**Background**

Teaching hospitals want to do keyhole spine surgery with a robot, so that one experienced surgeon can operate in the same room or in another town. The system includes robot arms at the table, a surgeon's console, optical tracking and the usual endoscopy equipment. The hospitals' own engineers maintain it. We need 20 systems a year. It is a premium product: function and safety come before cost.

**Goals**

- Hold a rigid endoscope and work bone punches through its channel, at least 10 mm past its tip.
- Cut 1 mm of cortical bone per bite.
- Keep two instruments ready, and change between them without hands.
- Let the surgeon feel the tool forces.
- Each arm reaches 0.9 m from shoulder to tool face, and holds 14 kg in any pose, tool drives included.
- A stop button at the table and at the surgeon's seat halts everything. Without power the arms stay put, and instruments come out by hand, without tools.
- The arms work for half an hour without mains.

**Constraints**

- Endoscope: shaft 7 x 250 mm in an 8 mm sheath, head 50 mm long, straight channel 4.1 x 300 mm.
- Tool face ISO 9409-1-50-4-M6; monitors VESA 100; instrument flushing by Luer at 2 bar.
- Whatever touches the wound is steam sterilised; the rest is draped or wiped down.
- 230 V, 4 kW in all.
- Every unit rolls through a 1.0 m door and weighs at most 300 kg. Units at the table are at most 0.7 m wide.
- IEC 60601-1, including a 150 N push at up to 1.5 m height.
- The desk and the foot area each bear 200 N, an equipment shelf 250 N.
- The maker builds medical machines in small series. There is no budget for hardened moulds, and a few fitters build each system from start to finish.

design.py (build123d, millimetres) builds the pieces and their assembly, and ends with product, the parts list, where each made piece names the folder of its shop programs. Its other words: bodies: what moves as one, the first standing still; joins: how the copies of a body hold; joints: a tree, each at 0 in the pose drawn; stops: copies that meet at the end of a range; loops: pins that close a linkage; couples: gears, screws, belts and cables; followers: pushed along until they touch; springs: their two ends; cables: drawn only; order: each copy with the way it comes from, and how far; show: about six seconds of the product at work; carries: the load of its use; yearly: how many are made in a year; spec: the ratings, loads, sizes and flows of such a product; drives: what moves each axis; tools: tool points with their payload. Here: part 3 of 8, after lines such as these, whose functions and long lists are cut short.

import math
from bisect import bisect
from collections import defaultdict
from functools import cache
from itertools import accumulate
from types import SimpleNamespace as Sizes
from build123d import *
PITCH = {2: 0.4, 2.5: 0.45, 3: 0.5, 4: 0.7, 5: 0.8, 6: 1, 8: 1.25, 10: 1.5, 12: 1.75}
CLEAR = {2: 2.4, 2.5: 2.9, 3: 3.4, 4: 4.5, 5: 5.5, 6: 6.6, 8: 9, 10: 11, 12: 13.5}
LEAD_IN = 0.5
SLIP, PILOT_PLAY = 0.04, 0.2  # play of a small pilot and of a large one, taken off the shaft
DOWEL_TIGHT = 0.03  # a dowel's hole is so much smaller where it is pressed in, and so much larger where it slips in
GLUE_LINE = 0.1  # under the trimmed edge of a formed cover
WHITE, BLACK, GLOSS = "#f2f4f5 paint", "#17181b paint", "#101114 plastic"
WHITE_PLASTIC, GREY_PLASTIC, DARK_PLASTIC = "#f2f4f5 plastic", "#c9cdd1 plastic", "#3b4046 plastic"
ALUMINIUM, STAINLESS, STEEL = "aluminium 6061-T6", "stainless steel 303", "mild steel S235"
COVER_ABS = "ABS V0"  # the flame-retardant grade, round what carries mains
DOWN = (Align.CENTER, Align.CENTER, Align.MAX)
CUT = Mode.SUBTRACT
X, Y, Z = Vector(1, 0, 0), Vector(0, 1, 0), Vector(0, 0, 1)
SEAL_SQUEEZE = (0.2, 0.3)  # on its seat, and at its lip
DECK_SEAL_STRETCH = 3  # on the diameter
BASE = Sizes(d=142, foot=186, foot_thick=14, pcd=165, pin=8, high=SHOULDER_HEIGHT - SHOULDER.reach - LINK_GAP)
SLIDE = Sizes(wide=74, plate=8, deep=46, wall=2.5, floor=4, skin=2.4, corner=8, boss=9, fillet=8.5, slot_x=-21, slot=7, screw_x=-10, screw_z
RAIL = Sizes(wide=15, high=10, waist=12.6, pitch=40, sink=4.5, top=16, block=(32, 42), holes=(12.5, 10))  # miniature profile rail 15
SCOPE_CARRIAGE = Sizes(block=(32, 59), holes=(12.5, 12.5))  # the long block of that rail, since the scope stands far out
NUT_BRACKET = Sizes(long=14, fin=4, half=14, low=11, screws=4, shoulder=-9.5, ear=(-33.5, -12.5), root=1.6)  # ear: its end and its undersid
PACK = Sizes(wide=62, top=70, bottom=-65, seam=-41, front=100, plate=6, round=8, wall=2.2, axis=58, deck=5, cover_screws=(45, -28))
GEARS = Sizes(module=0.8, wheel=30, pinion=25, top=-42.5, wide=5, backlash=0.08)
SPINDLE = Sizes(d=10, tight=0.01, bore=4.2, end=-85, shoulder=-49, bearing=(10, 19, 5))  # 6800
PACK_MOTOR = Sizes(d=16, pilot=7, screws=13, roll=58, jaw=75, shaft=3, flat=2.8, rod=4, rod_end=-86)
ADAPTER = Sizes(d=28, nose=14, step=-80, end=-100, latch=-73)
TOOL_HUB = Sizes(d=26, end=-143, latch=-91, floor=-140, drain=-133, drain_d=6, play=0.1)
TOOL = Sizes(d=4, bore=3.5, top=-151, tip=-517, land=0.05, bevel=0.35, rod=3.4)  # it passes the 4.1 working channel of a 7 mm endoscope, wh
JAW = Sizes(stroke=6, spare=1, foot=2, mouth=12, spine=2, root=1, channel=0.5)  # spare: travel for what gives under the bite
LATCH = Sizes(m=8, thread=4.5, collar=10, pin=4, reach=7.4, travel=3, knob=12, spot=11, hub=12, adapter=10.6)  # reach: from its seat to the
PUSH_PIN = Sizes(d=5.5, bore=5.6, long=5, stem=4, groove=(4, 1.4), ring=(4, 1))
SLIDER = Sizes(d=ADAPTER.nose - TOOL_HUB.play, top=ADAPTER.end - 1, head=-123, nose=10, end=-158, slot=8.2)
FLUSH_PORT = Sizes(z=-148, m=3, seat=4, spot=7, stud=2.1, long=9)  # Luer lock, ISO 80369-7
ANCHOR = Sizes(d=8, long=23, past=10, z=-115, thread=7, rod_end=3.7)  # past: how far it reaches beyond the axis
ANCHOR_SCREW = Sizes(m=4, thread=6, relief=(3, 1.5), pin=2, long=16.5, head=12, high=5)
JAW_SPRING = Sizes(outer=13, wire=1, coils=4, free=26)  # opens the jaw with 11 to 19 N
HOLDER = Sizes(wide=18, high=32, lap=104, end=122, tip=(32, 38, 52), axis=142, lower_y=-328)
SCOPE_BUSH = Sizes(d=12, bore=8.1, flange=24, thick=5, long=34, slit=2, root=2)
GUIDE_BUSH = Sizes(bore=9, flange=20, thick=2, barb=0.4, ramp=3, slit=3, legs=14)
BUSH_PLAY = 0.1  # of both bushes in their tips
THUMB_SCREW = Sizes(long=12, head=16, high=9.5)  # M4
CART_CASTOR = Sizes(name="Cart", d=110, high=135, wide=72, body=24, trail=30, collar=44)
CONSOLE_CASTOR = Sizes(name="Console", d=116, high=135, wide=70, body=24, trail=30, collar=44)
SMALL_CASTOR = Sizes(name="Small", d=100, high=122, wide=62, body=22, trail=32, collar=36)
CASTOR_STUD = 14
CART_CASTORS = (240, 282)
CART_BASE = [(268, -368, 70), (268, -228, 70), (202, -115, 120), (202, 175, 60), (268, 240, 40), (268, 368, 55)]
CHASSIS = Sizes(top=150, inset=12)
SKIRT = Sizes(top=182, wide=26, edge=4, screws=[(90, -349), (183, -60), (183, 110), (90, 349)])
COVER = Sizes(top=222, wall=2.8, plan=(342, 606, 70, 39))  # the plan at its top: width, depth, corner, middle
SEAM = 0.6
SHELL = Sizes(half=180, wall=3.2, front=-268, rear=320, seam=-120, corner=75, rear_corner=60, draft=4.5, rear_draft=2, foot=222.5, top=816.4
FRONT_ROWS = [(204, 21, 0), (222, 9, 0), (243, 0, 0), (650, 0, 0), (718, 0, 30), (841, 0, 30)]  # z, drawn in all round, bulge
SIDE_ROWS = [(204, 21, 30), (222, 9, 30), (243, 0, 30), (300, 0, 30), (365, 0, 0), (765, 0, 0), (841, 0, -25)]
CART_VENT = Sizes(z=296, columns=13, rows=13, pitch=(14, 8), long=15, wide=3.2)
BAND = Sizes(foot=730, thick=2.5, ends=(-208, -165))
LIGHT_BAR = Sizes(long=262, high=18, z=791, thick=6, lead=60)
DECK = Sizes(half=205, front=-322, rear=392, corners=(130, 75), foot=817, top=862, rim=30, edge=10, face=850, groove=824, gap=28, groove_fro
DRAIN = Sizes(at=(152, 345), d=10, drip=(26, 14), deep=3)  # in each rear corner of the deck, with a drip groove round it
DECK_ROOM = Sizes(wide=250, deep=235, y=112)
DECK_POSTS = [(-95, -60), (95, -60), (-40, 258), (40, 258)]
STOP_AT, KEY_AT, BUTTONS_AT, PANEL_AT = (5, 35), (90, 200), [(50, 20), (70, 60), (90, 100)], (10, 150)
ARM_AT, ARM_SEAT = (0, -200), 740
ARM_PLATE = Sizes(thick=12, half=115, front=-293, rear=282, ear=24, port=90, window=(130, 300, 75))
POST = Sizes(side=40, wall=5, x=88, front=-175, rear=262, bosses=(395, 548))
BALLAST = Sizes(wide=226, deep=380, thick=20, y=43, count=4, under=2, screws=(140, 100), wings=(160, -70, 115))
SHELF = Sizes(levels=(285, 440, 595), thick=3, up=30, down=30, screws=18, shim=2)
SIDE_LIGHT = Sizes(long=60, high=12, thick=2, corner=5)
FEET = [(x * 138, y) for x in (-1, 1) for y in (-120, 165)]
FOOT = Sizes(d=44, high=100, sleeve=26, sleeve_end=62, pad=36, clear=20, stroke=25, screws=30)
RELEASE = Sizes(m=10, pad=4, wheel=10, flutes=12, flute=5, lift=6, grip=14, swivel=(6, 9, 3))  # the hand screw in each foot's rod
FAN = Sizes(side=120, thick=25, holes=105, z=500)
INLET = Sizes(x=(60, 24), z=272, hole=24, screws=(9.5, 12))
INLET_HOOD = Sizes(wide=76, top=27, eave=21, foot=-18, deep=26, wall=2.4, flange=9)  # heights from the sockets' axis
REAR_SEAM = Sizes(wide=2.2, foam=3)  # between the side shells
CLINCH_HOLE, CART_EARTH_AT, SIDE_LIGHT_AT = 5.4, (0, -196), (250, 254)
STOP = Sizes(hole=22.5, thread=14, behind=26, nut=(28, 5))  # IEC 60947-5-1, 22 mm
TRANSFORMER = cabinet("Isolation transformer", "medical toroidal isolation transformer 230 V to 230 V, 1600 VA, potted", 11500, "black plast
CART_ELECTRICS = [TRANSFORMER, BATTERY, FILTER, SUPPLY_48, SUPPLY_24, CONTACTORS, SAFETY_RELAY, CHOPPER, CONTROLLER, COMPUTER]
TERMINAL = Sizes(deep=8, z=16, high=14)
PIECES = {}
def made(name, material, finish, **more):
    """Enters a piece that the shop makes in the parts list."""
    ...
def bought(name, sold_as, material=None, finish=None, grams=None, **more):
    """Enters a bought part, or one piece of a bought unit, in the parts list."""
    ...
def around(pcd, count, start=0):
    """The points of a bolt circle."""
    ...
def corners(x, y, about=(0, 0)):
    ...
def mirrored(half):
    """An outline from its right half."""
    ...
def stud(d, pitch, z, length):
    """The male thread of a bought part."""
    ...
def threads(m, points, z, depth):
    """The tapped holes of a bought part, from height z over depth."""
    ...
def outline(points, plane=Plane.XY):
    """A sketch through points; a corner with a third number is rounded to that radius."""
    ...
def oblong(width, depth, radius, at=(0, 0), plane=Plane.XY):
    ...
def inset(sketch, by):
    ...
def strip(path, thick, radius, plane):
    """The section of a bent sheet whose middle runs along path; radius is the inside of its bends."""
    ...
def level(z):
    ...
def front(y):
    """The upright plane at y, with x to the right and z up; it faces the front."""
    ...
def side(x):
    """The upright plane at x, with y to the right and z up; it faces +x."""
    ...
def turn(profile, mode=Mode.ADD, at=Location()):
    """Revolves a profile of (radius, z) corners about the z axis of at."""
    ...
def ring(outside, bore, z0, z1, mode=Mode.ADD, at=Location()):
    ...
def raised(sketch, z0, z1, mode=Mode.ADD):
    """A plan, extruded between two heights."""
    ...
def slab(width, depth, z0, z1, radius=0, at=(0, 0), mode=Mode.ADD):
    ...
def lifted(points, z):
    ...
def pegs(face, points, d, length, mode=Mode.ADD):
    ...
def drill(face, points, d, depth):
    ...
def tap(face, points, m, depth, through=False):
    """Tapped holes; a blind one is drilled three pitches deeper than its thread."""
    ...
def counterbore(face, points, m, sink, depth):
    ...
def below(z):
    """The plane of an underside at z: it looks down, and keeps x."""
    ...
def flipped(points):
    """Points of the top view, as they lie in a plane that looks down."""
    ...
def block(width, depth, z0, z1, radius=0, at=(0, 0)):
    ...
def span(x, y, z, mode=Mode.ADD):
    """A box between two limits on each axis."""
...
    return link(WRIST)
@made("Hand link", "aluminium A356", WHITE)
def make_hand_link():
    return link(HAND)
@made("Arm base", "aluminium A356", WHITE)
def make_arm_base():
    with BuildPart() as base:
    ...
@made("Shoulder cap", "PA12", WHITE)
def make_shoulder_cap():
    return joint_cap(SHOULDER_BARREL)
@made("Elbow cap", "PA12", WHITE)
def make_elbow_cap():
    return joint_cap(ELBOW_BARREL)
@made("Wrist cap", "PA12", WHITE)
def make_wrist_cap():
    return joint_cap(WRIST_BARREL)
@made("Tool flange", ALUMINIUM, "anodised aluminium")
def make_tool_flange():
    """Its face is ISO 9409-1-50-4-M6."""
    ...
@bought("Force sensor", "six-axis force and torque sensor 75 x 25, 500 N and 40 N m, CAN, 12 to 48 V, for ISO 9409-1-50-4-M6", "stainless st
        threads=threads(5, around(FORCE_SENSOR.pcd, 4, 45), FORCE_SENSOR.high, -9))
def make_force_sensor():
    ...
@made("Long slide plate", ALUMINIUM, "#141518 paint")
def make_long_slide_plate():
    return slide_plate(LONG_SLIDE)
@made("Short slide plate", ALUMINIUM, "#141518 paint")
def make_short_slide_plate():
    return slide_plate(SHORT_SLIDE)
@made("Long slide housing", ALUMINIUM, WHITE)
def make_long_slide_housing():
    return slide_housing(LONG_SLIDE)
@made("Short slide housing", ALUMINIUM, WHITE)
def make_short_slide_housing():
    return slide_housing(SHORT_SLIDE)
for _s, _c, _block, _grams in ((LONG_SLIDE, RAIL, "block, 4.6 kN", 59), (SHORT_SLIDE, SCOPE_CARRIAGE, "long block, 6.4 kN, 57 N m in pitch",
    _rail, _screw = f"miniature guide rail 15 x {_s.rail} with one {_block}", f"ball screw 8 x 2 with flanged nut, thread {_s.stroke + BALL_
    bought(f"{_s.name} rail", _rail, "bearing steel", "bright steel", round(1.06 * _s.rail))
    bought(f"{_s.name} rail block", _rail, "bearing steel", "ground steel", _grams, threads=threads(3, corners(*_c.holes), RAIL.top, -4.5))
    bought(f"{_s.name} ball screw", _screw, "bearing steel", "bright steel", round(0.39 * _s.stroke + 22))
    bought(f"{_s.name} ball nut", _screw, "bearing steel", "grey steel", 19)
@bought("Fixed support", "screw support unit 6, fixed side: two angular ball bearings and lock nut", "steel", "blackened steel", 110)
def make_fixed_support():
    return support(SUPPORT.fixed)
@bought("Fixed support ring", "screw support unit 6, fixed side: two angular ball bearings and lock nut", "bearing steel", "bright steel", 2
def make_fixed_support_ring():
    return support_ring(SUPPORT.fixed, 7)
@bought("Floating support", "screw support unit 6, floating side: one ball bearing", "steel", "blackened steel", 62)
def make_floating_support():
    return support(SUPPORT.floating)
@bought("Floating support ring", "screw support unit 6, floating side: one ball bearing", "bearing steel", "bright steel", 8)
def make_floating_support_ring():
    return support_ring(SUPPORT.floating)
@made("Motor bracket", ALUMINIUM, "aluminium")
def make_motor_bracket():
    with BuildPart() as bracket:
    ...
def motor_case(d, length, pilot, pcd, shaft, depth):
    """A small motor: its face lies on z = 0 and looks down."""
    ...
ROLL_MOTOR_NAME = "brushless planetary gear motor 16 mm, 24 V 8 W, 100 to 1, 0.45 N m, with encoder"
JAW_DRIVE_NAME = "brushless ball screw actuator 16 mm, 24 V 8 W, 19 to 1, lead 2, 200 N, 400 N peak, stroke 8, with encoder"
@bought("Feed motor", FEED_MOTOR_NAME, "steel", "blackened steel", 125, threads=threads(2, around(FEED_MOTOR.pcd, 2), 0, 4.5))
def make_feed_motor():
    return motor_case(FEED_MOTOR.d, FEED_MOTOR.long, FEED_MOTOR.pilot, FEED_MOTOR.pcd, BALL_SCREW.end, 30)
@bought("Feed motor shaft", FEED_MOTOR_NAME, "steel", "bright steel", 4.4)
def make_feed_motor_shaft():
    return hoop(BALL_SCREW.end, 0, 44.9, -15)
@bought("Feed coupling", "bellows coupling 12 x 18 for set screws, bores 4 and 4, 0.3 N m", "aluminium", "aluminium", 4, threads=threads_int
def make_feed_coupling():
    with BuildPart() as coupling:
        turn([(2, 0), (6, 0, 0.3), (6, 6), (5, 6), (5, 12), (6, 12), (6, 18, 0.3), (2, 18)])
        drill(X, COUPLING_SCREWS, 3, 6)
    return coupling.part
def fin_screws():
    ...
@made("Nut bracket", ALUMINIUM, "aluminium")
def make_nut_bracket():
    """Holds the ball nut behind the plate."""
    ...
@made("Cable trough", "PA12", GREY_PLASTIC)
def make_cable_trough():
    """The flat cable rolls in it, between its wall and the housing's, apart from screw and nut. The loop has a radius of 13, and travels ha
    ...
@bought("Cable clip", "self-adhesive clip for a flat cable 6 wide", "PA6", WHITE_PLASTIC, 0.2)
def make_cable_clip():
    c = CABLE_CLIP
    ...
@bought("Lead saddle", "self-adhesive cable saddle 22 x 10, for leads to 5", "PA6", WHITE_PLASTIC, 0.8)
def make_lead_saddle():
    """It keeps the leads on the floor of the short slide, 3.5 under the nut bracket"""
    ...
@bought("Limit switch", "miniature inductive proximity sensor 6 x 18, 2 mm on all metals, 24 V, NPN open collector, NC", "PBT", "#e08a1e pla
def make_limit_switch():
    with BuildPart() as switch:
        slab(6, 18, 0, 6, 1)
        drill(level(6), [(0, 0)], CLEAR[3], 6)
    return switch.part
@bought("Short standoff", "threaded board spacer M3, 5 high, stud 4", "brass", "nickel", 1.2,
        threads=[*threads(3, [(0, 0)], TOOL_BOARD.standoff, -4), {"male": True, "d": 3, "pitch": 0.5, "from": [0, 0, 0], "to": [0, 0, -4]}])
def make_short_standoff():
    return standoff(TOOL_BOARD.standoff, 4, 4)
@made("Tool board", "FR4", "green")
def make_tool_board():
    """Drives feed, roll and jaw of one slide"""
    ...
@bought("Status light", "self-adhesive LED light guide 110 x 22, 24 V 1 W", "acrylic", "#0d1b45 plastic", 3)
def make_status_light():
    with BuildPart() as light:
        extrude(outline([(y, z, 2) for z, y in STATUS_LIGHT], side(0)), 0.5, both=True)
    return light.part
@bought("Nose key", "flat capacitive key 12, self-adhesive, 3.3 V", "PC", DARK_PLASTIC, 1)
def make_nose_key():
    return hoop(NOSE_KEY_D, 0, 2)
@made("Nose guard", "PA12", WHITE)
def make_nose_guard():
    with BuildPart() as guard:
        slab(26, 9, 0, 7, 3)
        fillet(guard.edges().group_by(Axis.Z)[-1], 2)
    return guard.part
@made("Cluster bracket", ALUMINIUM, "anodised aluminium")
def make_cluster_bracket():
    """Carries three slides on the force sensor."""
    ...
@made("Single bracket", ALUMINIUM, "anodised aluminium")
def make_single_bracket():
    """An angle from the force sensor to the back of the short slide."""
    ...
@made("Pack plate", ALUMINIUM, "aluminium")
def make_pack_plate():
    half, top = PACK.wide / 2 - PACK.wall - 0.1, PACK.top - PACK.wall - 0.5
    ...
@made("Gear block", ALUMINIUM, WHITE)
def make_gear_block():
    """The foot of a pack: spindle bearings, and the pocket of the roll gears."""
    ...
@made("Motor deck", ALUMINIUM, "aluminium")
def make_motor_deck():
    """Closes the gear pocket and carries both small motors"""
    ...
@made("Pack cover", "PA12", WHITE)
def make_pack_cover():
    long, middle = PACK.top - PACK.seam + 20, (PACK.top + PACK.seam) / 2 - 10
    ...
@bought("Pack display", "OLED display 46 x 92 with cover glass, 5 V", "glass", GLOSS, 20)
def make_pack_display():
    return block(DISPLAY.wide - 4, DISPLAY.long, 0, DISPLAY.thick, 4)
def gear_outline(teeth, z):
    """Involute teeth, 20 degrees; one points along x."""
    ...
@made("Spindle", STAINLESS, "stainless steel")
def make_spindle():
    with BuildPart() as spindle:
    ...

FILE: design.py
def pinion_profile():
    bore, tip = PACK_MOTOR.flat - PACK_MOTOR.shaft / 2, GEARS.module * (GEARS.pinion / 2 + 1)
    return [(bore, GEARS.top - GEARS.wide), (tip, GEARS.top - GEARS.wide), (tip, GEARS.top), (bore, GEARS.top)]


def flatted(play=0):
    """The section of the roll motor's shaft."""
    with BuildSketch() as shaft:
        Circle(PACK_MOTOR.shaft / 2 + play)
        split(bisect_by=side(PACK_MOTOR.flat - PACK_MOTOR.shaft / 2 + play), keep=Keep.BOTTOM)
    return shaft.sketch


@made("Pinion", "brass C360", "brass")
def make_pinion():
    """The flat of the roll motor's shaft drives it, and retaining compound keeps it on"""
    with BuildPart() as pinion:
        extrude(gear_outline(GEARS.pinion, GEARS.top), -GEARS.wide)
        raised(flatted(SLIP / 2), GEARS.top - GEARS.wide, GEARS.top, CUT)
    return pinion.part


@bought("Spindle bearing inner ring", "BEARING 6800")
def make_spindle_bearing_inner_ring():
    return hoop(12.9, SPINDLE.bearing[0], SPINDLE.bearing[2])


@bought("Spindle bearing outer ring", "BEARING 6800")
def make_spindle_bearing_outer_ring():
    return hoop(SPINDLE.bearing[1], 13.4, SPINDLE.bearing[2])


@bought("Roll motor", ROLL_MOTOR_NAME, "steel", "stainless steel", 58, threads=threads(2, around(PACK_MOTOR.screws, 2), 0, 4.5))
def make_roll_motor():
    return motor_case(PACK_MOTOR.d, PACK_MOTOR.roll, PACK_MOTOR.pilot, PACK_MOTOR.screws, PACK_MOTOR.shaft, 15)


@bought("Roll motor shaft", ROLL_MOTOR_NAME, "steel", "bright steel", 1.5)
def make_roll_motor_shaft():
    with BuildPart() as shaft:
        ring(PACK_MOTOR.shaft, 0, -4, 14.9)
        raised(flatted(), -11.7, -4)
    return shaft.part


@bought("Jaw drive", JAW_DRIVE_NAME, "steel", "stainless steel", 75, threads=threads(2, around(PACK_MOTOR.screws, 2), 0, 4.5))
def make_jaw_drive():
    return motor_case(PACK_MOTOR.d, PACK_MOTOR.jaw, PACK_MOTOR.pilot, PACK_MOTOR.screws, PACK_MOTOR.rod, 20 + JAW.stroke)


@bought("Jaw drive rod", JAW_DRIVE_NAME, "steel", "bright steel", 6)
def make_jaw_drive_rod():
    end = PACK_MOTOR.rod_end - PACK.seam - PACK.deck
    with BuildPart() as rod:
        turn([(0, end), (PACK_MOTOR.rod / 2, end, 0.3), (PACK_MOTOR.rod / 2, 20), (0, 20)])
    return rod.part


LATCH_NAME = "stainless mini index plunger M8x1, pin 4, travel 3, sprung 4 to 10 N, for steam"


@bought("Latch body", LATCH_NAME, "stainless steel", "stainless steel", 3, threads=stud(LATCH.m, 1, 0, -LATCH.thread))
def make_latch_body():
    with BuildPart() as body:
        turn([(LATCH.pin / 2 + 0.02, -LATCH.thread), (LATCH.m / 2, -LATCH.thread, 0.4), (LATCH.m / 2, 0), (LATCH.collar / 2, 0), (LATCH.collar / 2, 4), (LATCH.pin / 2 + 0.02, 4)])
    return body.part


@bought("Latch pin", LATCH_NAME, "stainless steel, PPSU knob", DARK_PLASTIC, 3)
def make_latch_pin():
    r, knob = LATCH.pin / 2, LATCH.knob / 2
    with BuildPart() as pin:
        turn([(0, -LATCH.reach), (r, -LATCH.reach, 0.3), (r, 4), (knob - 2, 4), (knob - 2, 8), (knob, 9), (knob, 12, 1), (0, 12)])
    return pin.part


def latch_seat(radius, z, outside):
    """The spot face and thread of a latch, on the side toward the slide."""
    drill(Y, [(0, outside / 2, z)], LATCH.spot, outside / 2 - radius)
    tap(Y, [(0, radius, z)], LATCH.m, radius, through=True)


def adapter_profile():
    r, nose, stem, bore = (SPINDLE.d + SLIP) / 2, (ADAPTER.nose - SLIP) / 2, PUSH_PIN.stem / 2 + 0.1, PUSH_PIN.bore / 2
    stop = PACK_MOTOR.rod_end - PUSH_PIN.long - JAW.stroke - JAW.spare
    return [(stem, ADAPTER.end), (nose, ADAPTER.end, 1), (nose, ADAPTER.step), (ADAPTER.d / 2, ADAPTER.step, 1), (ADAPTER.d / 2, PACK.bottom - 1, LEAD_IN), (r + 1.3, PACK.bottom - 1),
            (r + 1.3, PACK.bottom), (r, PACK.bottom, 0.3), (r, SPINDLE.end - 1), (bore, SPINDLE.end - 1, LEAD_IN), (bore, stop), (stem, stop)]


@made("Tool adapter", "PPSU", "#d9c7a3 plastic")
def make_tool_adapter():
    """The sterile, insulating piece between spindle and tool; it bears steam, and its push pin closes the bore."""
    with BuildPart() as adapter:
        turn(adapter_profile())
        latch_seat(LATCH.adapter, ADAPTER.latch, ADAPTER.d)
        drill(Y, [(0, LATCH.hub, TOOL_HUB.latch)], LATCH.pin + 0.1, LATCH.reach + 0.1)
    return adapter.part


def seal_z():
    return PACK_MOTOR.rod_end - PUSH_PIN.long / 2


def push_pin_profile():
    top, r, stem, (groove, wide) = PACK_MOTOR.rod_end, PUSH_PIN.d / 2, PUSH_PIN.stem / 2, PUSH_PIN.groove
    return [(0, SLIDER.top), (stem, SLIDER.top, 0.3), (stem, top - PUSH_PIN.long), (r, top - PUSH_PIN.long, 0.3), (r, seal_z() - wide / 2), (groove / 2, seal_z() - wide / 2),
            (groove / 2, seal_z() + wide / 2), (r, seal_z() + wide / 2), (r, top), (0, top)]


@made("Push pin", "PPSU", "#d9c7a3 plastic")
def make_push_pin():
    """Passes the jaw drive's push through the adapter, so that no metal and no fluid reaches the pack"""
    with BuildPart() as pin:
        turn(push_pin_profile())
    return pin.part


@bought("Push pin seal", "ORING {}x{}".format(*PUSH_PIN.ring), "rubber EPDM", "black rubber")
def make_push_pin_seal():
    with BuildPart() as seal:
        Torus(sum(PUSH_PIN.ring) / 2, PUSH_PIN.ring[1] / 2)
    return seal.part


def hub_profile():
    h, top, guide = TOOL_HUB, ADAPTER.step, (SLIDER.nose + TOOL_HUB.play) / 2
    return [(guide, h.end), (h.d / 2, h.end, 2), (h.d / 2, top, LEAD_IN), (ADAPTER.nose / 2, top, LEAD_IN), (ADAPTER.nose / 2, h.floor), (guide, h.floor)]


@made("Tool hub", "PPSU", WHITE_PLASTIC)
def make_tool_hub():
    """The punch comes off as one when its latch is pulled. The spring's chamber is rinsed and drained by the hole at the back."""
    back = TOOL_HUB.d / 2
    with BuildPart() as hub:
        turn(hub_profile())
        latch_seat(LATCH.hub, TOOL_HUB.latch, TOOL_HUB.d)
        drill(Y, [(0, back, ANCHOR.z)], ANCHOR.d, back + ANCHOR.past)
        drill(Y, [(0, back, TOOL_HUB.drain)], TOOL_HUB.drain_d, back)
    return hub.part


def slider_profile():
    s, seat, bore, bore_end = SLIDER, TOOL.d / 2 + 0.025, TOOL.bore / 2, ANCHOR.z - ANCHOR.d / 4
    return [(seat, s.end), (s.nose / 2, s.end, LEAD_IN), (s.nose / 2, s.head), (s.d / 2, s.head, 0.3), (s.d / 2, s.top, LEAD_IN), (0, s.top), (0, bore_end), (bore, bore_end), (bore, TOOL.top), (seat, TOOL.top)]


@made("Punch slider", STAINLESS, "stainless steel")
def make_punch_slider():
    """The tube is bonded into its nose against a shoulder, just under the flush port; the anchor in its slot keeps it in the hub, and turns it."""
    travel, port = JAW.stroke + JAW.spare, FLUSH_PORT
    with BuildPart() as slider:
        turn(slider_profile())
        slots(front(-SLIDER.d), [(0, ANCHOR.z + travel / 2, travel + SLIDER.slot, SLIDER.slot, 90)], 2 * SLIDER.d)
        drill(X, [(SLIDER.nose / 2, 0, port.z)], port.spot, SLIDER.nose / 2 - port.seat)
        tap(X, [(port.seat, 0, port.z)], port.m, port.seat, through=True)
    return slider.part

@bought("Flush port", "stainless Luer lock socket ISO 80369-7 with check valve, stud M3, for steam", "stainless steel 316", "stainless steel", 1.7, threads=stud(FLUSH_PORT.m, PITCH[FLUSH_PORT.m], 0, -FLUSH_PORT.stud))
def make_flush_port():
    p = FLUSH_PORT
    with BuildPart() as port:
        turn([(0.75, -p.stud), (p.m / 2, -p.stud, 0.3), (p.m / 2, 0), (3.35, 0, 0.3), (3.35, p.long - 1), (3.9, p.long - 1), (3.9, p.long), (2.15, p.long), (1.9, 1), (0.75, 1)])
    return port.part


def anchor_profile():
    r = (ANCHOR.d - TOOL_HUB.play) / 2
    return [(0, 0), (r, 0, LEAD_IN), (r, ANCHOR.long), (0, ANCHOR.long)]


@made("Rod anchor", STAINLESS, "stainless steel", threads=threads(ANCHOR_SCREW.m, [(0, 0)], ANCHOR.long, -ANCHOR.thread))
def make_rod_anchor():
    """A loose pin across the hub. The rod passes through it and keeps it in."""
    end = level(ANCHOR.long)
    with BuildPart() as anchor:
        turn(anchor_profile())
        drill(Y, [(0, ANCHOR.d / 2, ANCHOR.past)], TOOL.bore, ANCHOR.d)
        tap(end, [(0, 0)], ANCHOR_SCREW.m, ANCHOR.thread)
        drill(end, [(0, 0)], ANCHOR_SCREW.pin, ANCHOR_SCREW.long + 1.5)
    return anchor.part


def anchor_screw_profile():
    s, pin = ANCHOR_SCREW, (ANCHOR_SCREW.pin - SLIP) / 2
    return [(0, -s.long), (pin, -s.long, 0.3), (pin, -s.thread), (s.m / 2, -s.thread, LEAD_IN), (s.m / 2, 0), (s.head / 2, 0, 0.3), (s.head / 2, s.high), (0, s.high)]


@made("Anchor screw", STAINLESS, "stainless steel", threads=stud(ANCHOR_SCREW.m, PITCH[ANCHOR_SCREW.m], -ANCHOR_SCREW.relief[1], ANCHOR_SCREW.relief[1] - ANCHOR_SCREW.thread))
def make_anchor_screw():
    """Its head is knurled. With it out, the rod draws out of the tube for brushing."""
    neck, wide = ANCHOR_SCREW.relief
    with BuildPart() as screw:
        turn(anchor_screw_profile())
        ring(2 * ANCHOR_SCREW.m, neck, -wide, 0, CUT)
    return screw.part


@made("Jaw spring", "stainless steel 304", "stainless steel")
def make_jaw_spring():
    return hoop(JAW_SPRING.outer, JAW_SPRING.outer - 2 * JAW_SPRING.wire, SLIDER.head - TOOL_HUB.floor)


def tube_profile():
    r, bore = TOOL.d / 2, TOOL.bore / 2
    return [(bore, TOOL.tip + TOOL.bevel), (r - TOOL.land, TOOL.tip), (r, TOOL.tip), (r, TOOL.top), (bore, TOOL.top)]


@made("Punch tube", "stainless steel 420", "stainless steel")
def make_punch_tube():
    """It is hardened and bevelled inside: it moves down onto the foot, cuts at its full diameter, and takes the bite into its bore.
    Its 5.7 mm of edge shear 1.3 mm of cortical bone at the drive's peak; a thicker lamina is thinned with the tower's burr first, as for a hand punch of this size."""
    with BuildPart() as tube:
        turn(tube_profile())
    return tube.part


def rod_cuts():
    """The mouth and the flush channel: the x of each floor, and its two ends."""
    foot, r = TOOL.tip - JAW.stroke, TOOL.rod / 2
    return (JAW.spine - r, foot, foot + JAW.mouth), (r - JAW.channel, foot, FLUSH_PORT.z + FLUSH_PORT.m)


@made("Punch rod", "stainless steel 420", "stainless steel")
def make_punch_rod():
    """It is hardened. Above the foot it is cut away to a spine with round roots: the mouth, 1.7 deep and 6 open, which the roll drive aims.
    A flat leads the water from the flush port down to the mouth. At the drives' peaks the spine bears 600 MPa in bending and 290 MPa in shear."""
    foot, top, r = TOOL.tip - JAW.stroke, ANCHOR.z + ANCHOR.rod_end, TOOL.rod / 2
    with BuildPart() as rod:
        turn([(0, foot - JAW.foot), (TOOL.d / 2, foot - JAW.foot), (TOOL.d / 2, foot), (r, foot), (r, top, 0.3), (0, top)])
        for floor, low, high in rod_cuts():
            extrude(oblong(TOOL.d, high - low, JAW.root, (floor + TOOL.d / 2, (low + high) / 2), front(0)), TOOL.d, both=True, mode=CUT)
        drill(Y, [(0, r, ANCHOR.z)], ANCHOR_SCREW.pin, TOOL.rod)
    return rod.part


def tip_screws(y):
    return [(0, y, HOLDER.lap + z) for z in (4.5, 13.5)]


def holder_post(foot):
    """The post of a holder, with the step on which its tip is screwed."""
    slab(HOLDER.wide, HOLDER.high, foot, HOLDER.end, 3)
    span((-HOLDER.wide, HOLDER.wide), (0, HOLDER.high), (HOLDER.lap, HOLDER.end), CUT)
    tap(Y, tip_screws(0), 4, 9)


@made("Upper holder", ALUMINIUM, "anodised aluminium")
def make_upper_holder():
    with BuildPart() as holder:
        slab(2 * -(SLIDE.slot_x + NUT_BRACKET.fin / 2), RAIL.block[1], RAIL.top, RAIL.top + PACK.plate, 5)
        holder_post(RAIL.top)
        tap(-X, [(x + NUT_BRACKET.fin, y, z) for x, y, z in fin_screws()], 3, 5)
        drill(Z, lifted(corners(*SCOPE_CARRIAGE.holes), RAIL.top + PACK.plate), CLEAR[3], PACK.plate)
    return holder.part


@made("Lower holder", ALUMINIUM, "anodised aluminium")
def make_lower_holder():
    with BuildPart() as holder:
        slab(2 * -(SLIDE.slot_x + NUT_BRACKET.fin / 2), RAIL.block[1] - 4, 0, RAIL.top + 3, 5)
        holder_post(0)
        drill(Z, lifted(corners(*RAIL.holes), RAIL.top + 3), CLEAR[3], RAIL.top + 3)
    return holder.part


def tip_body():
    wide, high, long = HOLDER.tip
    extrude(oblong(wide, long, 5, (0, HOLDER.lap + 0.3 + long / 2), front(high / 2)), high)
    span((-wide, wide), (-high, 0), (HOLDER.lap, HOLDER.end + 0.3), CUT)
    drill(Y, [(0, high / 2, HOLDER.axis)], SCOPE_BUSH.d + BUSH_PLAY, high)
    drill(Y, tip_screws(high / 2), CLEAR[4], high)


@made("Holder tip", "acetal (POM)", WHITE_PLASTIC)
def make_holder_tip():
    """Takes the scope bush; the thumb screw stands on the side toward the wrist."""
    with BuildPart() as tip:
        tip_body()
        tap(-X, [(-HOLDER.tip[0] / 2, 0, HOLDER.axis)], 4, HOLDER.tip[0] / 2, through=True)
    return tip.part


@made("Guide tip", "acetal (POM)", WHITE_PLASTIC)
def make_guide_tip():
    """Takes the guide bush; it is lined up on a gauge bar before its screws are tightened."""
    with BuildPart() as tip:
        tip_body()
    return tip.part


def bush_profile():
    b = SCOPE_BUSH
    return [(b.bore / 2, -b.long), (b.d / 2, -b.long, LEAD_IN), (b.d / 2, 0), (b.flange / 2, 0), (b.flange / 2, b.thick, 1), (b.bore / 2, b.thick, LEAD_IN)]


@made("Scope bush", "PPSU", "#d9c7a3 plastic")
def make_scope_bush():
    """A sterile split collet for the 8 mm sheath of a 7 mm endoscope: the thumb screw squeezes it, and half a turn frees scope and bush."""
    with BuildPart() as bush:
        turn(bush_profile())
        slots(front(-SCOPE_BUSH.d), [(0, -SCOPE_BUSH.long, 2 * (SCOPE_BUSH.long - SCOPE_BUSH.root), SCOPE_BUSH.slit, 90)], 2 * SCOPE_BUSH.d)
    return bush.part


def guide_bush_profile():
    b, r, neck = GUIDE_BUSH, SCOPE_BUSH.d / 2, -HOLDER.tip[1]
    rise = b.barb + BUSH_PLAY / 2
    crest = neck - rise
    return [(b.bore / 2, crest - b.ramp), (r - 0.3, crest - b.ramp), (r + rise, crest), (r, neck), (r, 0), (b.flange / 2, 0), (b.flange / 2, b.thick, LEAD_IN), (b.bore / 2, b.thick, 1)]


@made("Guide bush", "PPSU", WHITE_PLASTIC)
def make_guide_bush():
    """A sterile liner, which snaps into the guide tip over the drape and pulls out by its flange."""
    b, end = GUIDE_BUSH, guide_bush_profile()[0][1]
    with BuildPart() as bush:
        turn(guide_bush_profile())
        slab(b.flange, b.slit, end, end + b.legs, mode=CUT)
        slab(b.slit, b.flange, end, end + b.legs, mode=CUT)
    return bush.part


@bought("Thumb screw", f"knurled thumb screw DIN 464 M4x{THUMB_SCREW.long}", "stainless steel", "stainless steel", 8, threads=stud(4, PITCH[4], 0, -THUMB_SCREW.long))
def make_thumb_screw():
    t = THUMB_SCREW
    with BuildPart() as screw:
        turn([(0, -t.long), (2, -t.long, 0.4), (2, 0), (4, 0), (4, t.high - 3.5), (t.head / 2, t.high - 3.5, 0.4), (t.head / 2, t.high, 0.4), (0, t.high)])
    return screw.part


# ================================================================ Castors, controls and boxes that several units share
def axle(k):
    return Pos(0, k.trail, k.d / 2) * Rot(0, 90, 0)


def make_castor_stem(k):
    with BuildPart() as stem:
        turn([(0, k.high - 24), (6, k.high - 24), (6, k.high - 5), (15, k.high - 5), (15, k.high), (6, k.high), (6, k.high + CASTOR_STUD, 1), (0, k.high + CASTOR_STUD)])
    return stem.part


def make_castor_fork(k):
    """The body between the wheels, with the tab of its brake."""
    r = k.d / 2
    with BuildPart() as fork:
        turn([(0, k.high - 45), (k.collar / 2, k.high - 45, 4), (k.collar / 2, k.high - 5.1, 1.5), (0, k.high - 5.1)])
        ring(k.d + 2, 0, -k.wide, k.wide, CUT, axle(k))
        turn([(0, -k.body / 2), (r - 3, -k.body / 2, 2), (r - 3, k.body / 2, 2), (0, k.body / 2)], at=axle(k))
        span((-k.body / 2, k.body / 2), (-k.collar / 2 + 5, k.trail), (r, k.high - 14))
        slab(k.body - 2, 30, r - 4, r + 3, 6, (0, k.trail + r - 3))
        ring(12.1, 0, -k.wide, k.wide, CUT, axle(k))
        drill(level(k.high), [(0, 0)], 12.1, 24.1)
    return fork.part


def make_castor_wheels(k):
    r, inner, outer = k.d / 2, k.body / 2 + 0.5, k.wide / 2
    half = [(6, inner), (r, inner, 3), (r, outer, 4), (r - 9, outer), (r - 9, outer - 3), (0, outer - 3)]
    with BuildPart() as wheels:
        turn(half + [(p[0], -p[1], *p[2:]) for p in reversed(half)], at=axle(k))
    return wheels.part


def make_castor_caps(k):
    with BuildPart() as caps:
        for hand in (-1, 1):
            turn([(0, hand * (k.wide / 2 - 3)), (k.d / 2 - 9, hand * (k.wide / 2 - 3)), (k.d / 2 - 9, hand * (k.wide / 2 + 1.5), 1.4), (0, hand * (k.wide / 2 + 1.5))], at=axle(k))
    return caps.part


def make_castor_guard(k):
    """Two spoked frames that push cables aside."""
    r, inner, thick = k.d / 2, k.wide / 2 + 2.5, 5
    with BuildPart() as guard:
        for x in (inner, -inner - thick):
            with BuildSketch(side(x)):
                with Locations((k.trail, r + 2)):
                    RectangleRounded(k.d + 4, k.d - 4, 9)
                    Circle(r - 10, mode=CUT)
                    Circle(19)
                    with PolarLocations(r / 2, 4, 45):
                        Rectangle(r, 6)
                    Circle(14, mode=CUT)
            extrude(amount=thick)
        pegs(side(-inner), [(k.trail + y * (r - 4), 10) for y in (-1, 1)], 9, 2 * inner)
        span((-inner, inner), (k.trail + r + 1, k.trail + r + 7), (r - 10, r - 4))
        for x in (inner, -inner - thick):
            span((x, x + thick), (k.trail + r, k.trail + r + 7), (r - 10, r - 4))
    return guard.part


for _k, _rating, _fork, _tyre, _cap in ((CART_CASTOR, "120 kg, with cable guard", WHITE_PLASTIC, "#4a4f57 rubber", GREY_PLASTIC),
                                        (CONSOLE_CASTOR, "100 kg", WHITE_PLASTIC, "#777b80 rubber", WHITE_PLASTIC), (SMALL_CASTOR, "80 kg", DARK_PLASTIC, "#33373d rubber", "#dfe3e6 plastic")):
    _sold_as = f"twin-wheel medical swivel castor {_k.d} with brake, stem M12, {_rating}"
    bought(f"{_k.name} castor stem", _sold_as, "steel", "zinc steel", 56, threads=stud(12, 1.75, _k.high, CASTOR_STUD))
    bought(f"{_k.name} castor fork", _sold_as, "PA6-GF30", _fork, 3 * _k.d)
    bought(f"{_k.name} castor wheels", _sold_as, "PA6 with polyurethane treads", _tyre, 4 * _k.d)
    bought(f"{_k.name} castor caps", _sold_as, "PP", _cap, 40)
bought("Cart castor guard", PIECES["Cart castor stem"]["bought"], "PA6", DARK_PLASTIC, 90)


def cabinet_holes(b):
    x, y = b.wide / 2 - 15, b.deep / 2 - 15
    return corners(x, y) if b.grams > 1000 else [(-x, -y), (x, y)]


def make_cabinet(b):
    """A bought box with cooling ribs on top and its terminals in front."""
    with BuildPart() as box:
        slab(b.wide, b.deep, 0, b.high, b.wide / 2 - 45 if b is TRANSFORMER else 3)
        span((12 - b.wide / 2, b.wide / 2 - 12), (-b.deep / 2 - TERMINAL.deep, 0), (TERMINAL.z - TERMINAL.high / 2, TERMINAL.z + TERMINAL.high / 2))
        with Locations((0, 0, b.high)), GridLocations(12, 0, int(b.wide // 12) - 2, 1):
            Box(6, b.deep - 24, 4, align=DOWN, mode=CUT)
        drill(below(0), flipped(cabinet_holes(b)), 4, 9)
    return box.part


def enter_cabinets(*boxes):
    for b in boxes:
        bought(b.name, b.sold_as, "steel and electronics", b.finish, b.grams, threads=threads(4, cabinet_holes(b), 0, 9))


def cabinet_screws(b):
    return [(b.at[0] + x, b.at[1] + y) for x, y in cabinet_holes(b)]


enter_cabinets(*CART_ELECTRICS)
STOP_NAME = "short-body emergency stop button 22 mm, two NC contacts, 24 V 2 A, IP65, for panels to 8 mm"


@bought("Stop switch", STOP_NAME, "PA6", "#e8c11c plastic", 30, threads=stud(22, 1, 0, -STOP.thread))
def make_stop_switch():
    with BuildPart() as switch:
        turn([(0, -STOP.behind), (9.5, -STOP.behind), (9.5, -STOP.thread), (11, -STOP.thread), (11, 0), (15, 0), (15, 6, 1), (6.05, 6), (6.05, -8), (0, -8)])
    return switch.part


@bought("Stop nut", "ring nut M22x1 for 22 mm controls", "PA6", "black plastic", 2, threads=[{"male": False, "d": 22, "pitch": 1, "from": [0, 0, 0], "to": [0, 0, STOP.nut[1]]}])
def make_stop_nut():
    return hoop(STOP.nut[0], 22, STOP.nut[1])


@bought("Stop mushroom", STOP_NAME, "PA6", "#b5241c plastic", 8)
def make_stop_mushroom():
    with BuildPart() as mushroom:
        turn([(0, -4), (6, -4), (6, 10), (15, 10), (15, 19, 4), (0, 19)])
    return mushroom.part


@bought("Push button", "piezo push button 16 mm with ring light and gasket, IP68, 24 V 0.2 A", "stainless steel", "stainless steel", 14, threads=stud(16, 1, 0, -10))
def make_push_button():
    with BuildPart() as button:
        turn([(0, -22), (6.5, -22), (6.5, -10), (8, -10), (8, 0), (9.5, 0), (9.5, 3, 1), (6, 3), (6, 5, 1), (0, 5)])
    return button.part


@bought("Radio pod", "5G and WLAN antenna pod 44 x 30 with gasket, IP67, stud M22", "ASA", WHITE_PLASTIC, 60, threads=stud(22, 1.5, 0, -10))
def make_radio_pod():
    with BuildPart() as pod:
        turn([(0, -16), (9.5, -16), (9.5, -10), (11, -10), (11, 0), (22, 0), (21, 30, 3), (0, 30)])
    return pod.part


@bought("Status panel", "sloped status and key panel 130 x 56 with gasket, IP65, 24 V 3 W", "PC-ABS", WHITE_PLASTIC, 140, threads=threads(4, [(-45, 0), (45, 0)], 0, 8))
def make_status_panel():
    with BuildPart() as panel:
        extrude(outline([(-28, 0), (28, 0), (28, 26, 5), (-5, 26, 8), (-28, 12, 4)], side(0)), 65, both=True)
        drill(below(0), [(-45, 0), (45, 0)], 4, 8)
    return panel.part


def inlet_screws():
    return [(k * INLET.screws[0], -k * INLET.screws[1]) for k in (-1, 1)]


def make_inlet():
    """A chassis connector of the D series: flange 26 x 31, hole 24."""
    with BuildPart() as inlet:
        slab(26, 31, 0, 2.5, 3.5)
        ring(INLET.hole - 0.4, 0, -22, 4)
        ring(20, 12, -12, 4, CUT)
        drill(level(2.5), inlet_screws(), CLEAR[3], 2.5)
    return inlet.part


bought("Mains inlet", "locking mains chassis connector with gasket, D series, 250 V 16 A, IP65", "PA6", "#2456b8 plastic", 20)
bought("Network socket", "locking RJ45 chassis connector with gasket, D series, IP65", "zinc", "nickel", 25)
bought("Stop socket", "locking eight-pole chassis connector with gasket, D series, 24 V 3 A, IP65", "zinc", "#e8c11c plastic", 25)
bought("Video socket", "BNC feed-through for 12G-SDI, D series", "zinc", "nickel", 25)


# ================================================================ Arm cart: base and frame
def cart_plan(by=0):
    return inset(outline(mirrored(CART_BASE)), by) if by else outline(mirrored(CART_BASE))


def both_sides(points):
    return [(k * p[0], *p[1:]) for p in points for k in (-1, 1)]


def ballast_screws():
    """Two for the plates on the chassis, then two for those under it."""
    return [(0, BALLAST.y + k * reach) for reach in BALLAST.screws for k in (-1, 1)]


def foot_screws():
    return [(x, y + k * FOOT.screws) for x, y in FEET for k in (-1, 1)]


@made("Chassis plate", STEEL, "#2b2e33 paint")
def make_chassis_plate():
    top, thick = level(CHASSIS.top), CHASSIS.top - CART_CASTOR.high
    with BuildPart() as plate:
        raised(cart_plan(CHASSIS.inset), CART_CASTOR.high, CHASSIS.top)
        drill(top, FEET, FOOT.pad + 2, thick)
        drill(top, both_sides(SKIRT.screws), CLEAR[5], thick)
        for points, m in ((corners(*CART_CASTORS), 12), (ballast_screws(), 10), (foot_screws(), 5), ([CART_EARTH_AT], 4)):
            tap(top, points, m, thick, through=True)
    return plate.part


@made("Ballast plate", STEEL, "#2b2e33 paint")
def make_ballast_plate():
    half, (reach, near, far), (first, last) = BALLAST.wide / 2, BALLAST.wings, (BALLAST.y + k * BALLAST.deep / 2 for k in (-1, 1))
    with BuildPart() as plate:
        raised(outline([(x, y, 10) for x, y in mirrored([(half, first), (half, near), (reach, near), (reach, far), (half, far), (half, last)])]), 0, BALLAST.thick)
        drill(level(BALLAST.thick), ballast_screws(), CLEAR[10], BALLAST.thick)
    return plate.part


def box_tube(wide, deep, wall, z0, z1, at=(0, 0)):
    slab(wide, deep, z0, z1, 2 * wall, at)
    slab(wide - 2 * wall, deep - 2 * wall, z0, z1, wall, at, CUT)


@made("Frame post", STEEL, "#2b2e33 paint")
def make_frame_post():
    """The screws of the front shell go in through its back, and clamp its front wall"""
    with BuildPart() as post:
        box_tube(POST.side, POST.side, POST.wall, CHASSIS.top, ARM_SEAT - ARM_PLATE.thick)
        tap(front(-POST.side / 2), [(0, z - SHELF.screws) for z in SHELF.levels], 5, POST.side, through=True)
        counterbore(Y, [(0, POST.side / 2, z) for z in POST.bosses], 5, POST.side / 2, POST.side)
    return post.part


def arm_screws(count=4, start=45):
    return [(ARM_AT[0] + x, ARM_AT[1] + y) for x, y in around(BASE.pcd, count, start)]

@made("Arm plate", STEEL, "#2b2e33 paint")
def make_arm_plate():
    """The seat of the arm."""
    p, reach, top = ARM_PLATE, SHELL.half - SHELL.wall, level(ARM_SEAT)
    ears = [point for y in SHELL.screws for point in ((p.half, y - p.ear / 2, 8), (reach, y - p.ear / 2, 2), (reach, y + p.ear / 2, 2), (p.half, y + p.ear / 2, 8))]
    with BuildPart() as plate:
        raised(outline(mirrored([(p.half, p.front, 40), *ears, (p.half, p.rear, 6)])), ARM_SEAT - p.thick, ARM_SEAT)
        slab(*p.window[:2], ARM_SEAT - p.thick, ARM_SEAT, 20, (0, p.window[2]), CUT)
        drill(top, [ARM_AT], p.port, p.thick)
        drill(top, DECK_POSTS, CLEAR[6], p.thick)
        drill(top, arm_screws(2, 90), BASE.pin - DOWEL_TIGHT, p.thick)
        tap(top, arm_screws(), 10, p.thick, through=True)
        for k in (-1, 1):
            tap(k * X, [(k * reach, y, ARM_SEAT - p.thick / 2) for y in SHELL.screws], 4, 9)
    return plate.part


@bought("Clinch nut", "CLINCH M4")
def make_clinch_nut():
    with BuildPart() as nut:
        turn([(2, -0.9), (CLINCH_HOLE / 2, -0.9), (CLINCH_HOLE / 2, 0), (3.95, 0), (3.95, 2), (2, 2)])
    return nut.part


def shelf_ends():
    return POST.front + POST.side / 2, POST.rear - POST.side / 2 - SHELF.shim


@bought("Shelf shim", "shim washer 15 x 5.3, from a set of 0.5 to 4", "steel", "zinc steel", 2.4)
def make_shelf_shim():
    """It is picked to fill the gap that the welded frame leaves behind a shelf"""
    return hoop(15, 5.3, SHELF.shim)


@made("Cart shelf", "aluminium 5052-H32", "aluminium")
def make_cart_shelf():
    """One pattern of holes serves all three levels"""
    t, half, (y0, y1) = SHELF.thick, SHELL.half - SHELL.wall, shelf_ends()
    x, near, far = half - t / 2, y0 + t / 2, y1 - t / 2
    with BuildPart() as shelf:
        extrude(strip([(-x, SHELF.up), (-x, -t / 2), (x, -t / 2), (x, SHELF.up)], t, t, front(y1 - 3 * t - 15)), y1 - y0 - 6 * t - 45)
        extrude(strip([(near, -SHELF.down), (near, -t / 2), (far, -t / 2), (far, -SHELF.down)], t, t, side(0)), half - 3 * t - 5, both=True)
        drill(level(0), [point for b in CART_ELECTRICS for point in cabinet_screws(b)], CLEAR[4], t)
        drill(front(y0), both_sides([(POST.x, -SHELF.screws)]), CLEAR[5], y1 - y0)
        drill(side(half), [(y, SHELF.screws) for y in SHELL.screws], CLINCH_HOLE, 2 * half)
    return shelf.part


def fan_screws():
    return corners(FAN.holes / 2, FAN.holes / 2, (0, FAN.z))


@made("Fan plate", "aluminium 5052-H32", "aluminium")
def make_fan_plate():
    low, high = (z - SHELF.screws for z in SHELF.levels[1:])
    with BuildPart() as plate:
        slab(2 * POST.x + 30, high - low + 30, 0, 2, 8, (0, (low + high) / 2))
        drill(level(2), [(0, FAN.z)], FAN.side - 4, 2)
        drill(level(2), fan_screws(), CLEAR[4], 2)
        drill(level(2), both_sides([(POST.x, low), (POST.x, high)]), CLEAR[5], 2)
    return plate.part


FAN_NAME = "axial fan 120 x 25 with brushless motor, 24 V 3 W"


@bought("Fan frame", FAN_NAME, "PBT", "black plastic", 110, threads=threads(4, corners(FAN.holes / 2, FAN.holes / 2), 0, 10))
def make_fan_frame():
    with BuildPart() as frame:
        slab(FAN.side, FAN.side, 0, FAN.thick, 6)
        ring(FAN.side - 4, 0, 0, FAN.thick, CUT)
        slab(FAN.side - 2, 6, 0, 3)
        slab(6, FAN.side - 2, 0, 3)
        turn([(0, 0), (20, 0), (20, 3), (4, 3), (4, 18), (0, 18)])
        drill(below(0), corners(FAN.holes / 2, FAN.holes / 2), 4, 10)
    return frame.part


@bought("Fan rotor", FAN_NAME, "PBT", "black plastic", 50)
def make_fan_rotor():
    with BuildPart() as rotor:
        with PolarLocations(36, 7), Locations(Pos(0, 0, 14) * Rot(35, 0, 0)):
            Box(38, 28, 1.5)
        ring(44, 0, 3.1, FAN.thick - 1)
        drill(below(3.1), [(0, 0)], 8.1, 15)
    return rotor.part


# The controller stops each foot at 300 N: the feet lock the cart, and the castors, which stand wider, stay loaded.
FOOT_NAME = "electric levelling foot, screw actuator 48 V 15 W, 1500 N, stroke 25, self-locking, with limit switches and a keyed rod tapped M10"
# With no power, a hand under the skirt turns each foot's wheel with 0.7 N m: one turn takes the load off the pad, four lift it by 6.
RELEASE_NAME = "levelling screw M10 x 20 with fluted hand wheel 36, locking patch and swivelling rubber pad, 3 kN"


def wheel_top():
    return FOOT.clear + RELEASE.pad + RELEASE.wheel


def rod_end():
    return wheel_top() + RELEASE.lift


def swivel_profile():
    """Where pad and wheel meet: the pad turns on a button in the wheel."""
    low, (neck, head, high) = FOOT.clear + RELEASE.pad, RELEASE.swivel
    return [(FOOT.pad / 2, low), (neck / 2, low), (neck / 2, low + high), (head / 2, low + high), (head / 2, low + 2 * high), (0, low + 2 * high)]


@bought("Foot actuator", FOOT_NAME, "aluminium", "aluminium", 620)
def make_foot_actuator():
    with BuildPart() as case:
        slab(FOOT.d, 2 * FOOT.screws + 16, CHASSIS.top, CHASSIS.top + 6, 8)
        turn([(0, FOOT.sleeve_end), (FOOT.sleeve / 2, FOOT.sleeve_end, 1), (FOOT.sleeve / 2, CHASSIS.top), (FOOT.d / 2, CHASSIS.top), (FOOT.d / 2, CHASSIS.top + FOOT.high, 2), (0, CHASSIS.top + FOOT.high)])
        drill(below(FOOT.sleeve_end), [(0, 0)], 18.08, CHASSIS.top - FOOT.sleeve_end)
        drill(level(CHASSIS.top + 6), [(0, k * FOOT.screws) for k in (-1, 1)], CLEAR[5], 6)
    return case.part


@bought("Foot rod", FOOT_NAME, "steel", "chrome", 205, threads=threads(RELEASE.m, [(0, 0)], rod_end(), RELEASE.grip + RELEASE.lift + 3))
def make_foot_rod():
    with BuildPart() as rod:
        ring(18, 0, rod_end(), CHASSIS.top)
        drill(below(rod_end()), [(0, 0)], RELEASE.m, RELEASE.grip + RELEASE.lift + 3)
    return rod.part


@bought("Foot screw", RELEASE_NAME, "steel, PA6 wheel", "blackened steel", 30, threads=stud(RELEASE.m, PITCH[RELEASE.m], wheel_top(), RELEASE.lift + RELEASE.grip))
def make_foot_screw():
    top, tip = wheel_top(), rod_end() + RELEASE.grip
    with BuildPart() as screw:
        turn([*reversed(swivel_profile()), (FOOT.pad / 2, top, 2), (RELEASE.m / 2, top), (RELEASE.m / 2, tip, 1), (0, tip)])
        drill(level(top), around(FOOT.pad + RELEASE.flute / 2, RELEASE.flutes), RELEASE.flute, RELEASE.wheel)
    return screw.part


@bought("Foot pad", RELEASE_NAME, "rubber NBR", "black rubber", 6)
def make_foot_pad():
    with BuildPart() as pad:
        turn([(0, FOOT.clear), (FOOT.pad / 2, FOOT.clear), *swivel_profile()])
    return pad.part


# ================================================================ Arm cart: covers
def right_half():
    span((SEAM / 2, -1000), (-1000, 1000), (-1000, 2000), CUT)


@made("Cart skirt", "ABS", WHITE)
def make_cart_skirt():
    """Half of the white rim; turned over, it is the other half."""
    with BuildPart() as skirt:
        raised(cart_plan(), CHASSIS.top, SKIRT.top)
        chamfer(rims(skirt), 1.5)
        raised(cart_plan(SKIRT.wide), CHASSIS.top, SKIRT.top, CUT)
        right_half()
        tap(level(SKIRT.top), SKIRT.screws, 5, SKIRT.top - CHASSIS.top, through=True)
    return skirt.part


def smooth_loop(points, parts=4):
    """A closed curve through points, in parts that each take the same number of them."""
    each, rates = len(points) // parts, [(after - before) / 2 for before, after in zip(points[-1:] + points, points[1:] + points[:1])]
    ends = [(k * each, (k + 1) * each) for k in range(parts)]
    return Wire([Edge.make_spline((points + points[:1])[a:b + 1], [rates[a], rates[b % len(points)]], parameters=list(range(each + 1)), scale=False) for a, b in ends])


def sloped(plan, crown, z0, z1, wall=0, count=160):
    """A body that rises straight from a plan at z0 to an oblong crown at z1; with a wall, the room under it, which runs on beyond both ends."""
    (wide, deep, radius, middle), rim, rise = crown, plan.wire(), z1 - z0

    def on_crown(point):
        core = Vector(min(max(point.X, radius - wide / 2), wide / 2 - radius), middle + min(max(point.Y - middle, radius - deep / 2), deep / 2 - radius), z1)
        return core + radius * (Vector(point.X, point.Y, z1) - core).normalized()

    def at_height(k, z):
        share = (z - z0) / rise
        for _ in range(4):
            before, point, after = (feet[i % count] + (heads[i % count] - feet[i % count]) * share for i in (k - 1, k, k + 1))
            normal = (heads[k] - feet[k]).cross(after - before).normalized()
            point -= normal * math.copysign(wall, normal.Z * rise)
            share += (z - point.Z) / rise
        return Vector(point.X, point.Y, z)

    heads = feet = [rim @ (k / count) + z0 * Z for k in range(count)]
    for _ in range(24):
        heads = [on_crown((before + after) / 4 + point / 2) for before, point, after in zip(heads[-1:] + heads, heads, heads[1:] + heads[:1])]
    low, high = (z0 - wall - 2, z1 + 2) if wall else (z0, z1)
    return Solid.make_loft([smooth_loop([at_height(k, low + (high - low) * n / 4) for k in range(count)]) for n in range(5)])


def sloped_cover(plan, crown, z0, z1, wall):
    """The formed band between a plan and its crown."""
    add(sloped(plan, crown, z0, z1))
    add(sloped(plan, crown, z0, z1, wall), mode=CUT)
    split(bisect_by=level(z0 + GLUE_LINE))


def cart_slope():
    return cart_plan(2), COVER.plan, SKIRT.top, COVER.top


@made("Right base cover", COVER_ABS, GLOSS)
def make_right_base_cover():
    with BuildPart() as cover:
        sloped_cover(*cart_slope(), COVER.wall)
        right_half()
    return cover.part


@made("Left base cover", COVER_ABS, GLOSS)
def make_left_base_cover():
    return mirror(make_right_base_cover(), Plane.YZ)


def front_plan(by, bulge):
    """The front shell from above; it runs on past its seam."""
    y, slope = SHELL.front - bulge + by, math.tan(math.radians(SHELL.draft))
    return outline(mirrored([(SHELL.half - by + slope * (y - SHELL.seam), y, SHELL.corner - by), (SHELL.half - by + slope * 20, SHELL.seam + 20)]))


def side_plan(by, bulge):
    """The right shell from above; it runs on past both its seams."""
    y, slope = SHELL.rear + bulge - by, math.tan(math.radians(SHELL.rear_draft))
    return outline([(-20, SHELL.seam - 35), (SHELL.half - by, SHELL.seam - 20), (SHELL.half - by, y - slope * (SHELL.half - by), SHELL.rear_corner - by), (-20, y + slope * 20)])


def stacked(plan, rows, wall=0):
    """A body through plans at the heights of rows (z, drawn in, bulge); with a wall, the room inside it."""
    def at(z):
        (_, by, bulge), low, high = between(rows, z), between(rows, z - 0.01), between(rows, z + 0.01)
        walls = [wall * math.hypot(1, rate / 0.02) for rate in (high[1] - low[1], high[2] - low[2] - high[1] + low[1])]
        return Pos(0, 0, z) * plan(by + walls[0], bulge + walls[0] - walls[1])

    with BuildPart() as body:
        for a, b in zip(rows, rows[1:]):
            if a[1:] == b[1:]:
                raised(plan(a[1] + wall, a[2]), a[0], b[0])
            else:
                ends = [plan(row[1] + wall, row[2]) if any(row[1:] == other[1:] for other in rows if other is not row) else None for row in (a, b)]
                middle = [at(a[0] + (b[0] - a[0]) * k / 6) for k in range(7)]
                loft([Pos(0, 0, a[0]) * ends[0] if ends[0] else middle[0], *middle[1:-1], Pos(0, 0, b[0]) * ends[1] if ends[1] else middle[-1]])
    return body.part


def cart_vents():
    """Staggered slots, which grow shorter toward the sides of the field."""
    v = CART_VENT
    return [(i * v.pitch[0], v.z + k * v.pitch[1], v.long - 0.2 * i * i, v.wide, 0)
            for k in range(-(v.rows // 2), v.rows // 2 + 1) for i in range(-(v.columns // 2), v.columns // 2 + 1) if (i + k) % 2]


@made("Front shell", COVER_ABS, WHITE)
def make_front_shell():
    with BuildPart() as shell:
        add(stacked(front_plan, FRONT_ROWS))
        add(stacked(front_plan, FRONT_ROWS, SHELL.wall), mode=CUT)
        span((-SHELL.half - 5, SHELL.half + 5), (2 * SHELL.front, SHELL.seam - SEAM / 2), (SHELL.foot, SHELL.top), Mode.INTERSECT)
        slots(front(SHELL.front), cart_vents(), 10)
        drill(front(SHELL.front - FRONT_ROWS[-1][2]), [(LIGHT_BAR.lead, LIGHT_BAR.z)], 8, 10)
    return shell.part


def rear_face(bulge, hand=1):
    """The drafted back of a side shell, with its origin on the centre seam."""
    return Plane(Pos(0, SHELL.rear + bulge, 0) * Rot(0, 0, -hand * SHELL.rear_draft) * Rot(-90, 0, 180))


def shell_screws():
    return [(y, z) for y in SHELL.screws for z in (SHELF.levels[0] + SHELF.screws, ARM_SEAT - ARM_PLATE.thick / 2)]


@made("Right shell", COVER_ABS, WHITE)
def make_right_shell():
    bay = rear_face(SIDE_ROWS[2][2])
    with BuildPart() as shell:
        add(stacked(side_plan, SIDE_ROWS))
        add(stacked(side_plan, SIDE_ROWS, SHELL.wall), mode=CUT)
        span((REAR_SEAM.wide / 2, SHELL.half + 5), (SHELL.seam + SEAM / 2, 2 * SHELL.rear), (SHELL.foot, SHELL.top), Mode.INTERSECT)
        drill(side(SHELL.half), shell_screws(), CLEAR[4], 10)
        drill(rear_face(0), [(-10 - 12 * i, FAN.z + 12 * k) for i in range(5) for k in range(-4, 5)], 7, 10)
        drill(bay, [(-x, INLET.z) for x in INLET.x], INLET.hole, 10)
        drill(bay, [point for x in INLET.x for point in corners(*INLET.screws, (-x, INLET.z))], CLEAR[3], 10)
        drill(side(SHELL.half), [SIDE_LIGHT_AT], 5, 10)
    return shell.part


@made("Left shell", COVER_ABS, WHITE)
def make_left_shell():
    return mirror(make_right_shell(), Plane.YZ)


@bought("Seam seal", "self-adhesive closed-cell EPDM foam tape 3 x 3", "foam", "#e4e7ea rubber", 1)
def make_seam_seal():
    """It sticks on the rear edge of the right shell, and the left shell squeezes it"""
    edge = make_right_shell().faces().sort_by(Axis.X)[0]
    with BuildPart() as seal:
        extrude(edge, REAR_SEAM.foam, dir=-X)
    return seal.part


@made("Inlet hood", "PA12", WHITE)
def make_inlet_hood():
    """It is bonded on a shell over two sockets, and sheds what runs down the shell beyond their plugs' seals"""
    h = INLET_HOOD
    with BuildPart() as hood:
        extrude(outline([(h.foot, 0), (h.top, 0), (h.eave, h.deep, 2), (h.eave - h.flange, h.deep, 4), (h.foot, h.flange, 4)], side(0)), h.wide / 2, both=True)
        room = [(h.foot, 0), (h.top - h.flange, 0), (h.top - h.flange, h.wall), (h.top - h.wall - 0.5, h.wall), (h.eave - h.wall, h.deep), (h.foot, h.deep)]
        extrude(outline(room, side(0)), h.wide / 2 - h.wall, both=True, mode=CUT)
    return hood.part


def boss_length():
    return POST.front - POST.side / 2 - SHELL.front - SHELL.wall


@made("Shell boss", "ABS", WHITE_PLASTIC)
def make_shell_boss():
    """Solvent-bonded inside the front shell"""
    with BuildPart() as boss:
        ring(20, 0, 0, boss_length())
        tap(level(boss_length()), [(0, 0)], 5, 16)
    return boss.part


@made("Front band", "PA12", "#101114 paint")
def make_front_band():
    bulge, (low, high) = FRONT_ROWS[-1][2], BAND.ends
    with BuildPart() as band:
        raised(front_plan(-BAND.thick, bulge), BAND.foot, SHELL.top)
        raised(front_plan(0, bulge), BAND.foot, SHELL.top, CUT)
        extrude(outline([(2 * SHELL.front, BAND.foot), (low, BAND.foot, 20), (high, SHELL.top), (2 * SHELL.front, SHELL.top)], side(0)), 2 * SHELL.half, both=True, mode=Mode.INTERSECT)
        drill(front(SHELL.front - bulge - BAND.thick), [(LIGHT_BAR.lead, LIGHT_BAR.z)], 8, 10)
    return band.part


@bought("Light bar", "flexible LED light bar 262 x 18, 24 V 4 W, self-adhesive", "silicone", "#12d4f5 plastic", 35)
def make_light_bar():
    bulge = FRONT_ROWS[-1][2]
    with BuildPart() as bar:
        raised(front_plan(-BAND.thick - LIGHT_BAR.thick, bulge), BAND.foot, SHELL.top)
        raised(front_plan(-BAND.thick, bulge), BAND.foot, SHELL.top, CUT)
        extrude(oblong(LIGHT_BAR.long, LIGHT_BAR.high, 8, (0, LIGHT_BAR.z), front(SHELL.front)), 60, mode=Mode.INTERSECT)
    return bar.part


@bought("Side light", "self-adhesive LED light tile 60 x 12, 24 V 0.5 W", "acrylic", "#1f8bff plastic", 3)
def make_side_light():
    return block(SIDE_LIGHT.long, SIDE_LIGHT.high, 0, SIDE_LIGHT.thick, SIDE_LIGHT.corner)


def deck_plan(by=0):
    half = DECK.half - by
    return outline(mirrored([(half, DECK.front + by, DECK.corners[0] - by), (half, DECK.rear - by, DECK.corners[1] - by)]))


def panel_screws():
    return [(PANEL_AT[0] + x, PANEL_AT[1]) for x in (-45, 45)]


@made("Cart deck", COVER_ABS, WHITE)
def make_cart_deck():
    """The rim is the push handle; a groove for the fingers runs inside it, and drains the deck at the rear corners, clear of the shells and their sockets."""
    inner, end, face = DECK.half - DECK.rim, DECK.rear - DECK.rim, level(DECK.face)
    with BuildPart() as deck:
        raised(deck_plan(), DECK.foot, DECK.top)
        fillet(rims(deck), DECK.edge)
        raised(deck_plan(DECK.rim), DECK.face, DECK.top, CUT)
        island, r = inner - DECK.gap, DECK.corners[1] - DECK.rim
        groove = [(island, end - DECK.gap, r - DECK.gap), (island, DECK.groove_front - 12, 9), (inner, DECK.groove_front - 12, 9), (inner, end, r)]
        raised(outline(mirrored(groove)), DECK.groove, DECK.face, CUT)
        drill(level(DECK.groove), both_sides([DRAIN.at]), DRAIN.d, DECK.groove - DECK.foot)
        for point in both_sides([DRAIN.at]):
            ring(*DRAIN.drip, DECK.foot, DECK.foot + DRAIN.deep, CUT, Pos(*point))
        slab(DECK_ROOM.wide, DECK_ROOM.deep, DECK.foot, DECK.face - DECK.skin, 20, (0, DECK_ROOM.y), CUT)
        drill(face, [ARM_AT], DECK.collar, DECK.face - DECK.foot)
        drill(face, [STOP_AT], STOP.hole, DECK.skin)
        tap(face, [KEY_AT], 22, DECK.skin, through=True)
        tap(face, BUTTONS_AT, 16, DECK.skin, through=True)
        drill(face, panel_screws(), CLEAR[4], DECK.skin)
        drill(face, [PANEL_AT], 10, DECK.skin)
        tap(below(DECK.foot), flipped(DECK_POSTS), 6, 23)
    return deck.part


@bought("Deck seal", "V-ring seal for shafts of 135 to 145, 10.5 high, silicone", "silicone", "#e4e7ea rubber", 24)
def make_deck_seal():
    """It grips the arm's base and presses its lip on the deck, so that what runs down the arm stays outside"""
    r, bore, lip = BASE.d / 2 - SEAL_SQUEEZE[0], (BASE.d - DECK_SEAL_STRETCH) / 2, -SEAL_SQUEEZE[1]
    with BuildPart() as seal:
        turn([(bore, 5), (r + 6, lip), (r + 7, lip), (r + 2, 5), (r + 7, 5), (r + 5, 10.5), (bore, 10.5)])
    return seal.part


def liner(half, start, end, radius, z0, z1):
    """A strip that is bent hot to the inside of a rim."""
    x, y = half - 1.5, end - 1.5
    with BuildPart() as part:
        extrude(strip([(x, start), (x, y), (-x, y), (-x, start)], 3, radius - 3, level(z0)), z1 - z0, dir=Z)
    return part.part


@made("Cart liner", "ABS", GLOSS)
def make_cart_liner():
    return liner(DECK.half - DECK.rim, DECK.groove_front, DECK.rear - DECK.rim, DECK.corners[1] - DECK.rim, DECK.groove, DECK.top)


@made("Deck post", ALUMINIUM, "aluminium")
def make_deck_post():
    return hoop(16, 8, DECK.foot - ARM_SEAT)
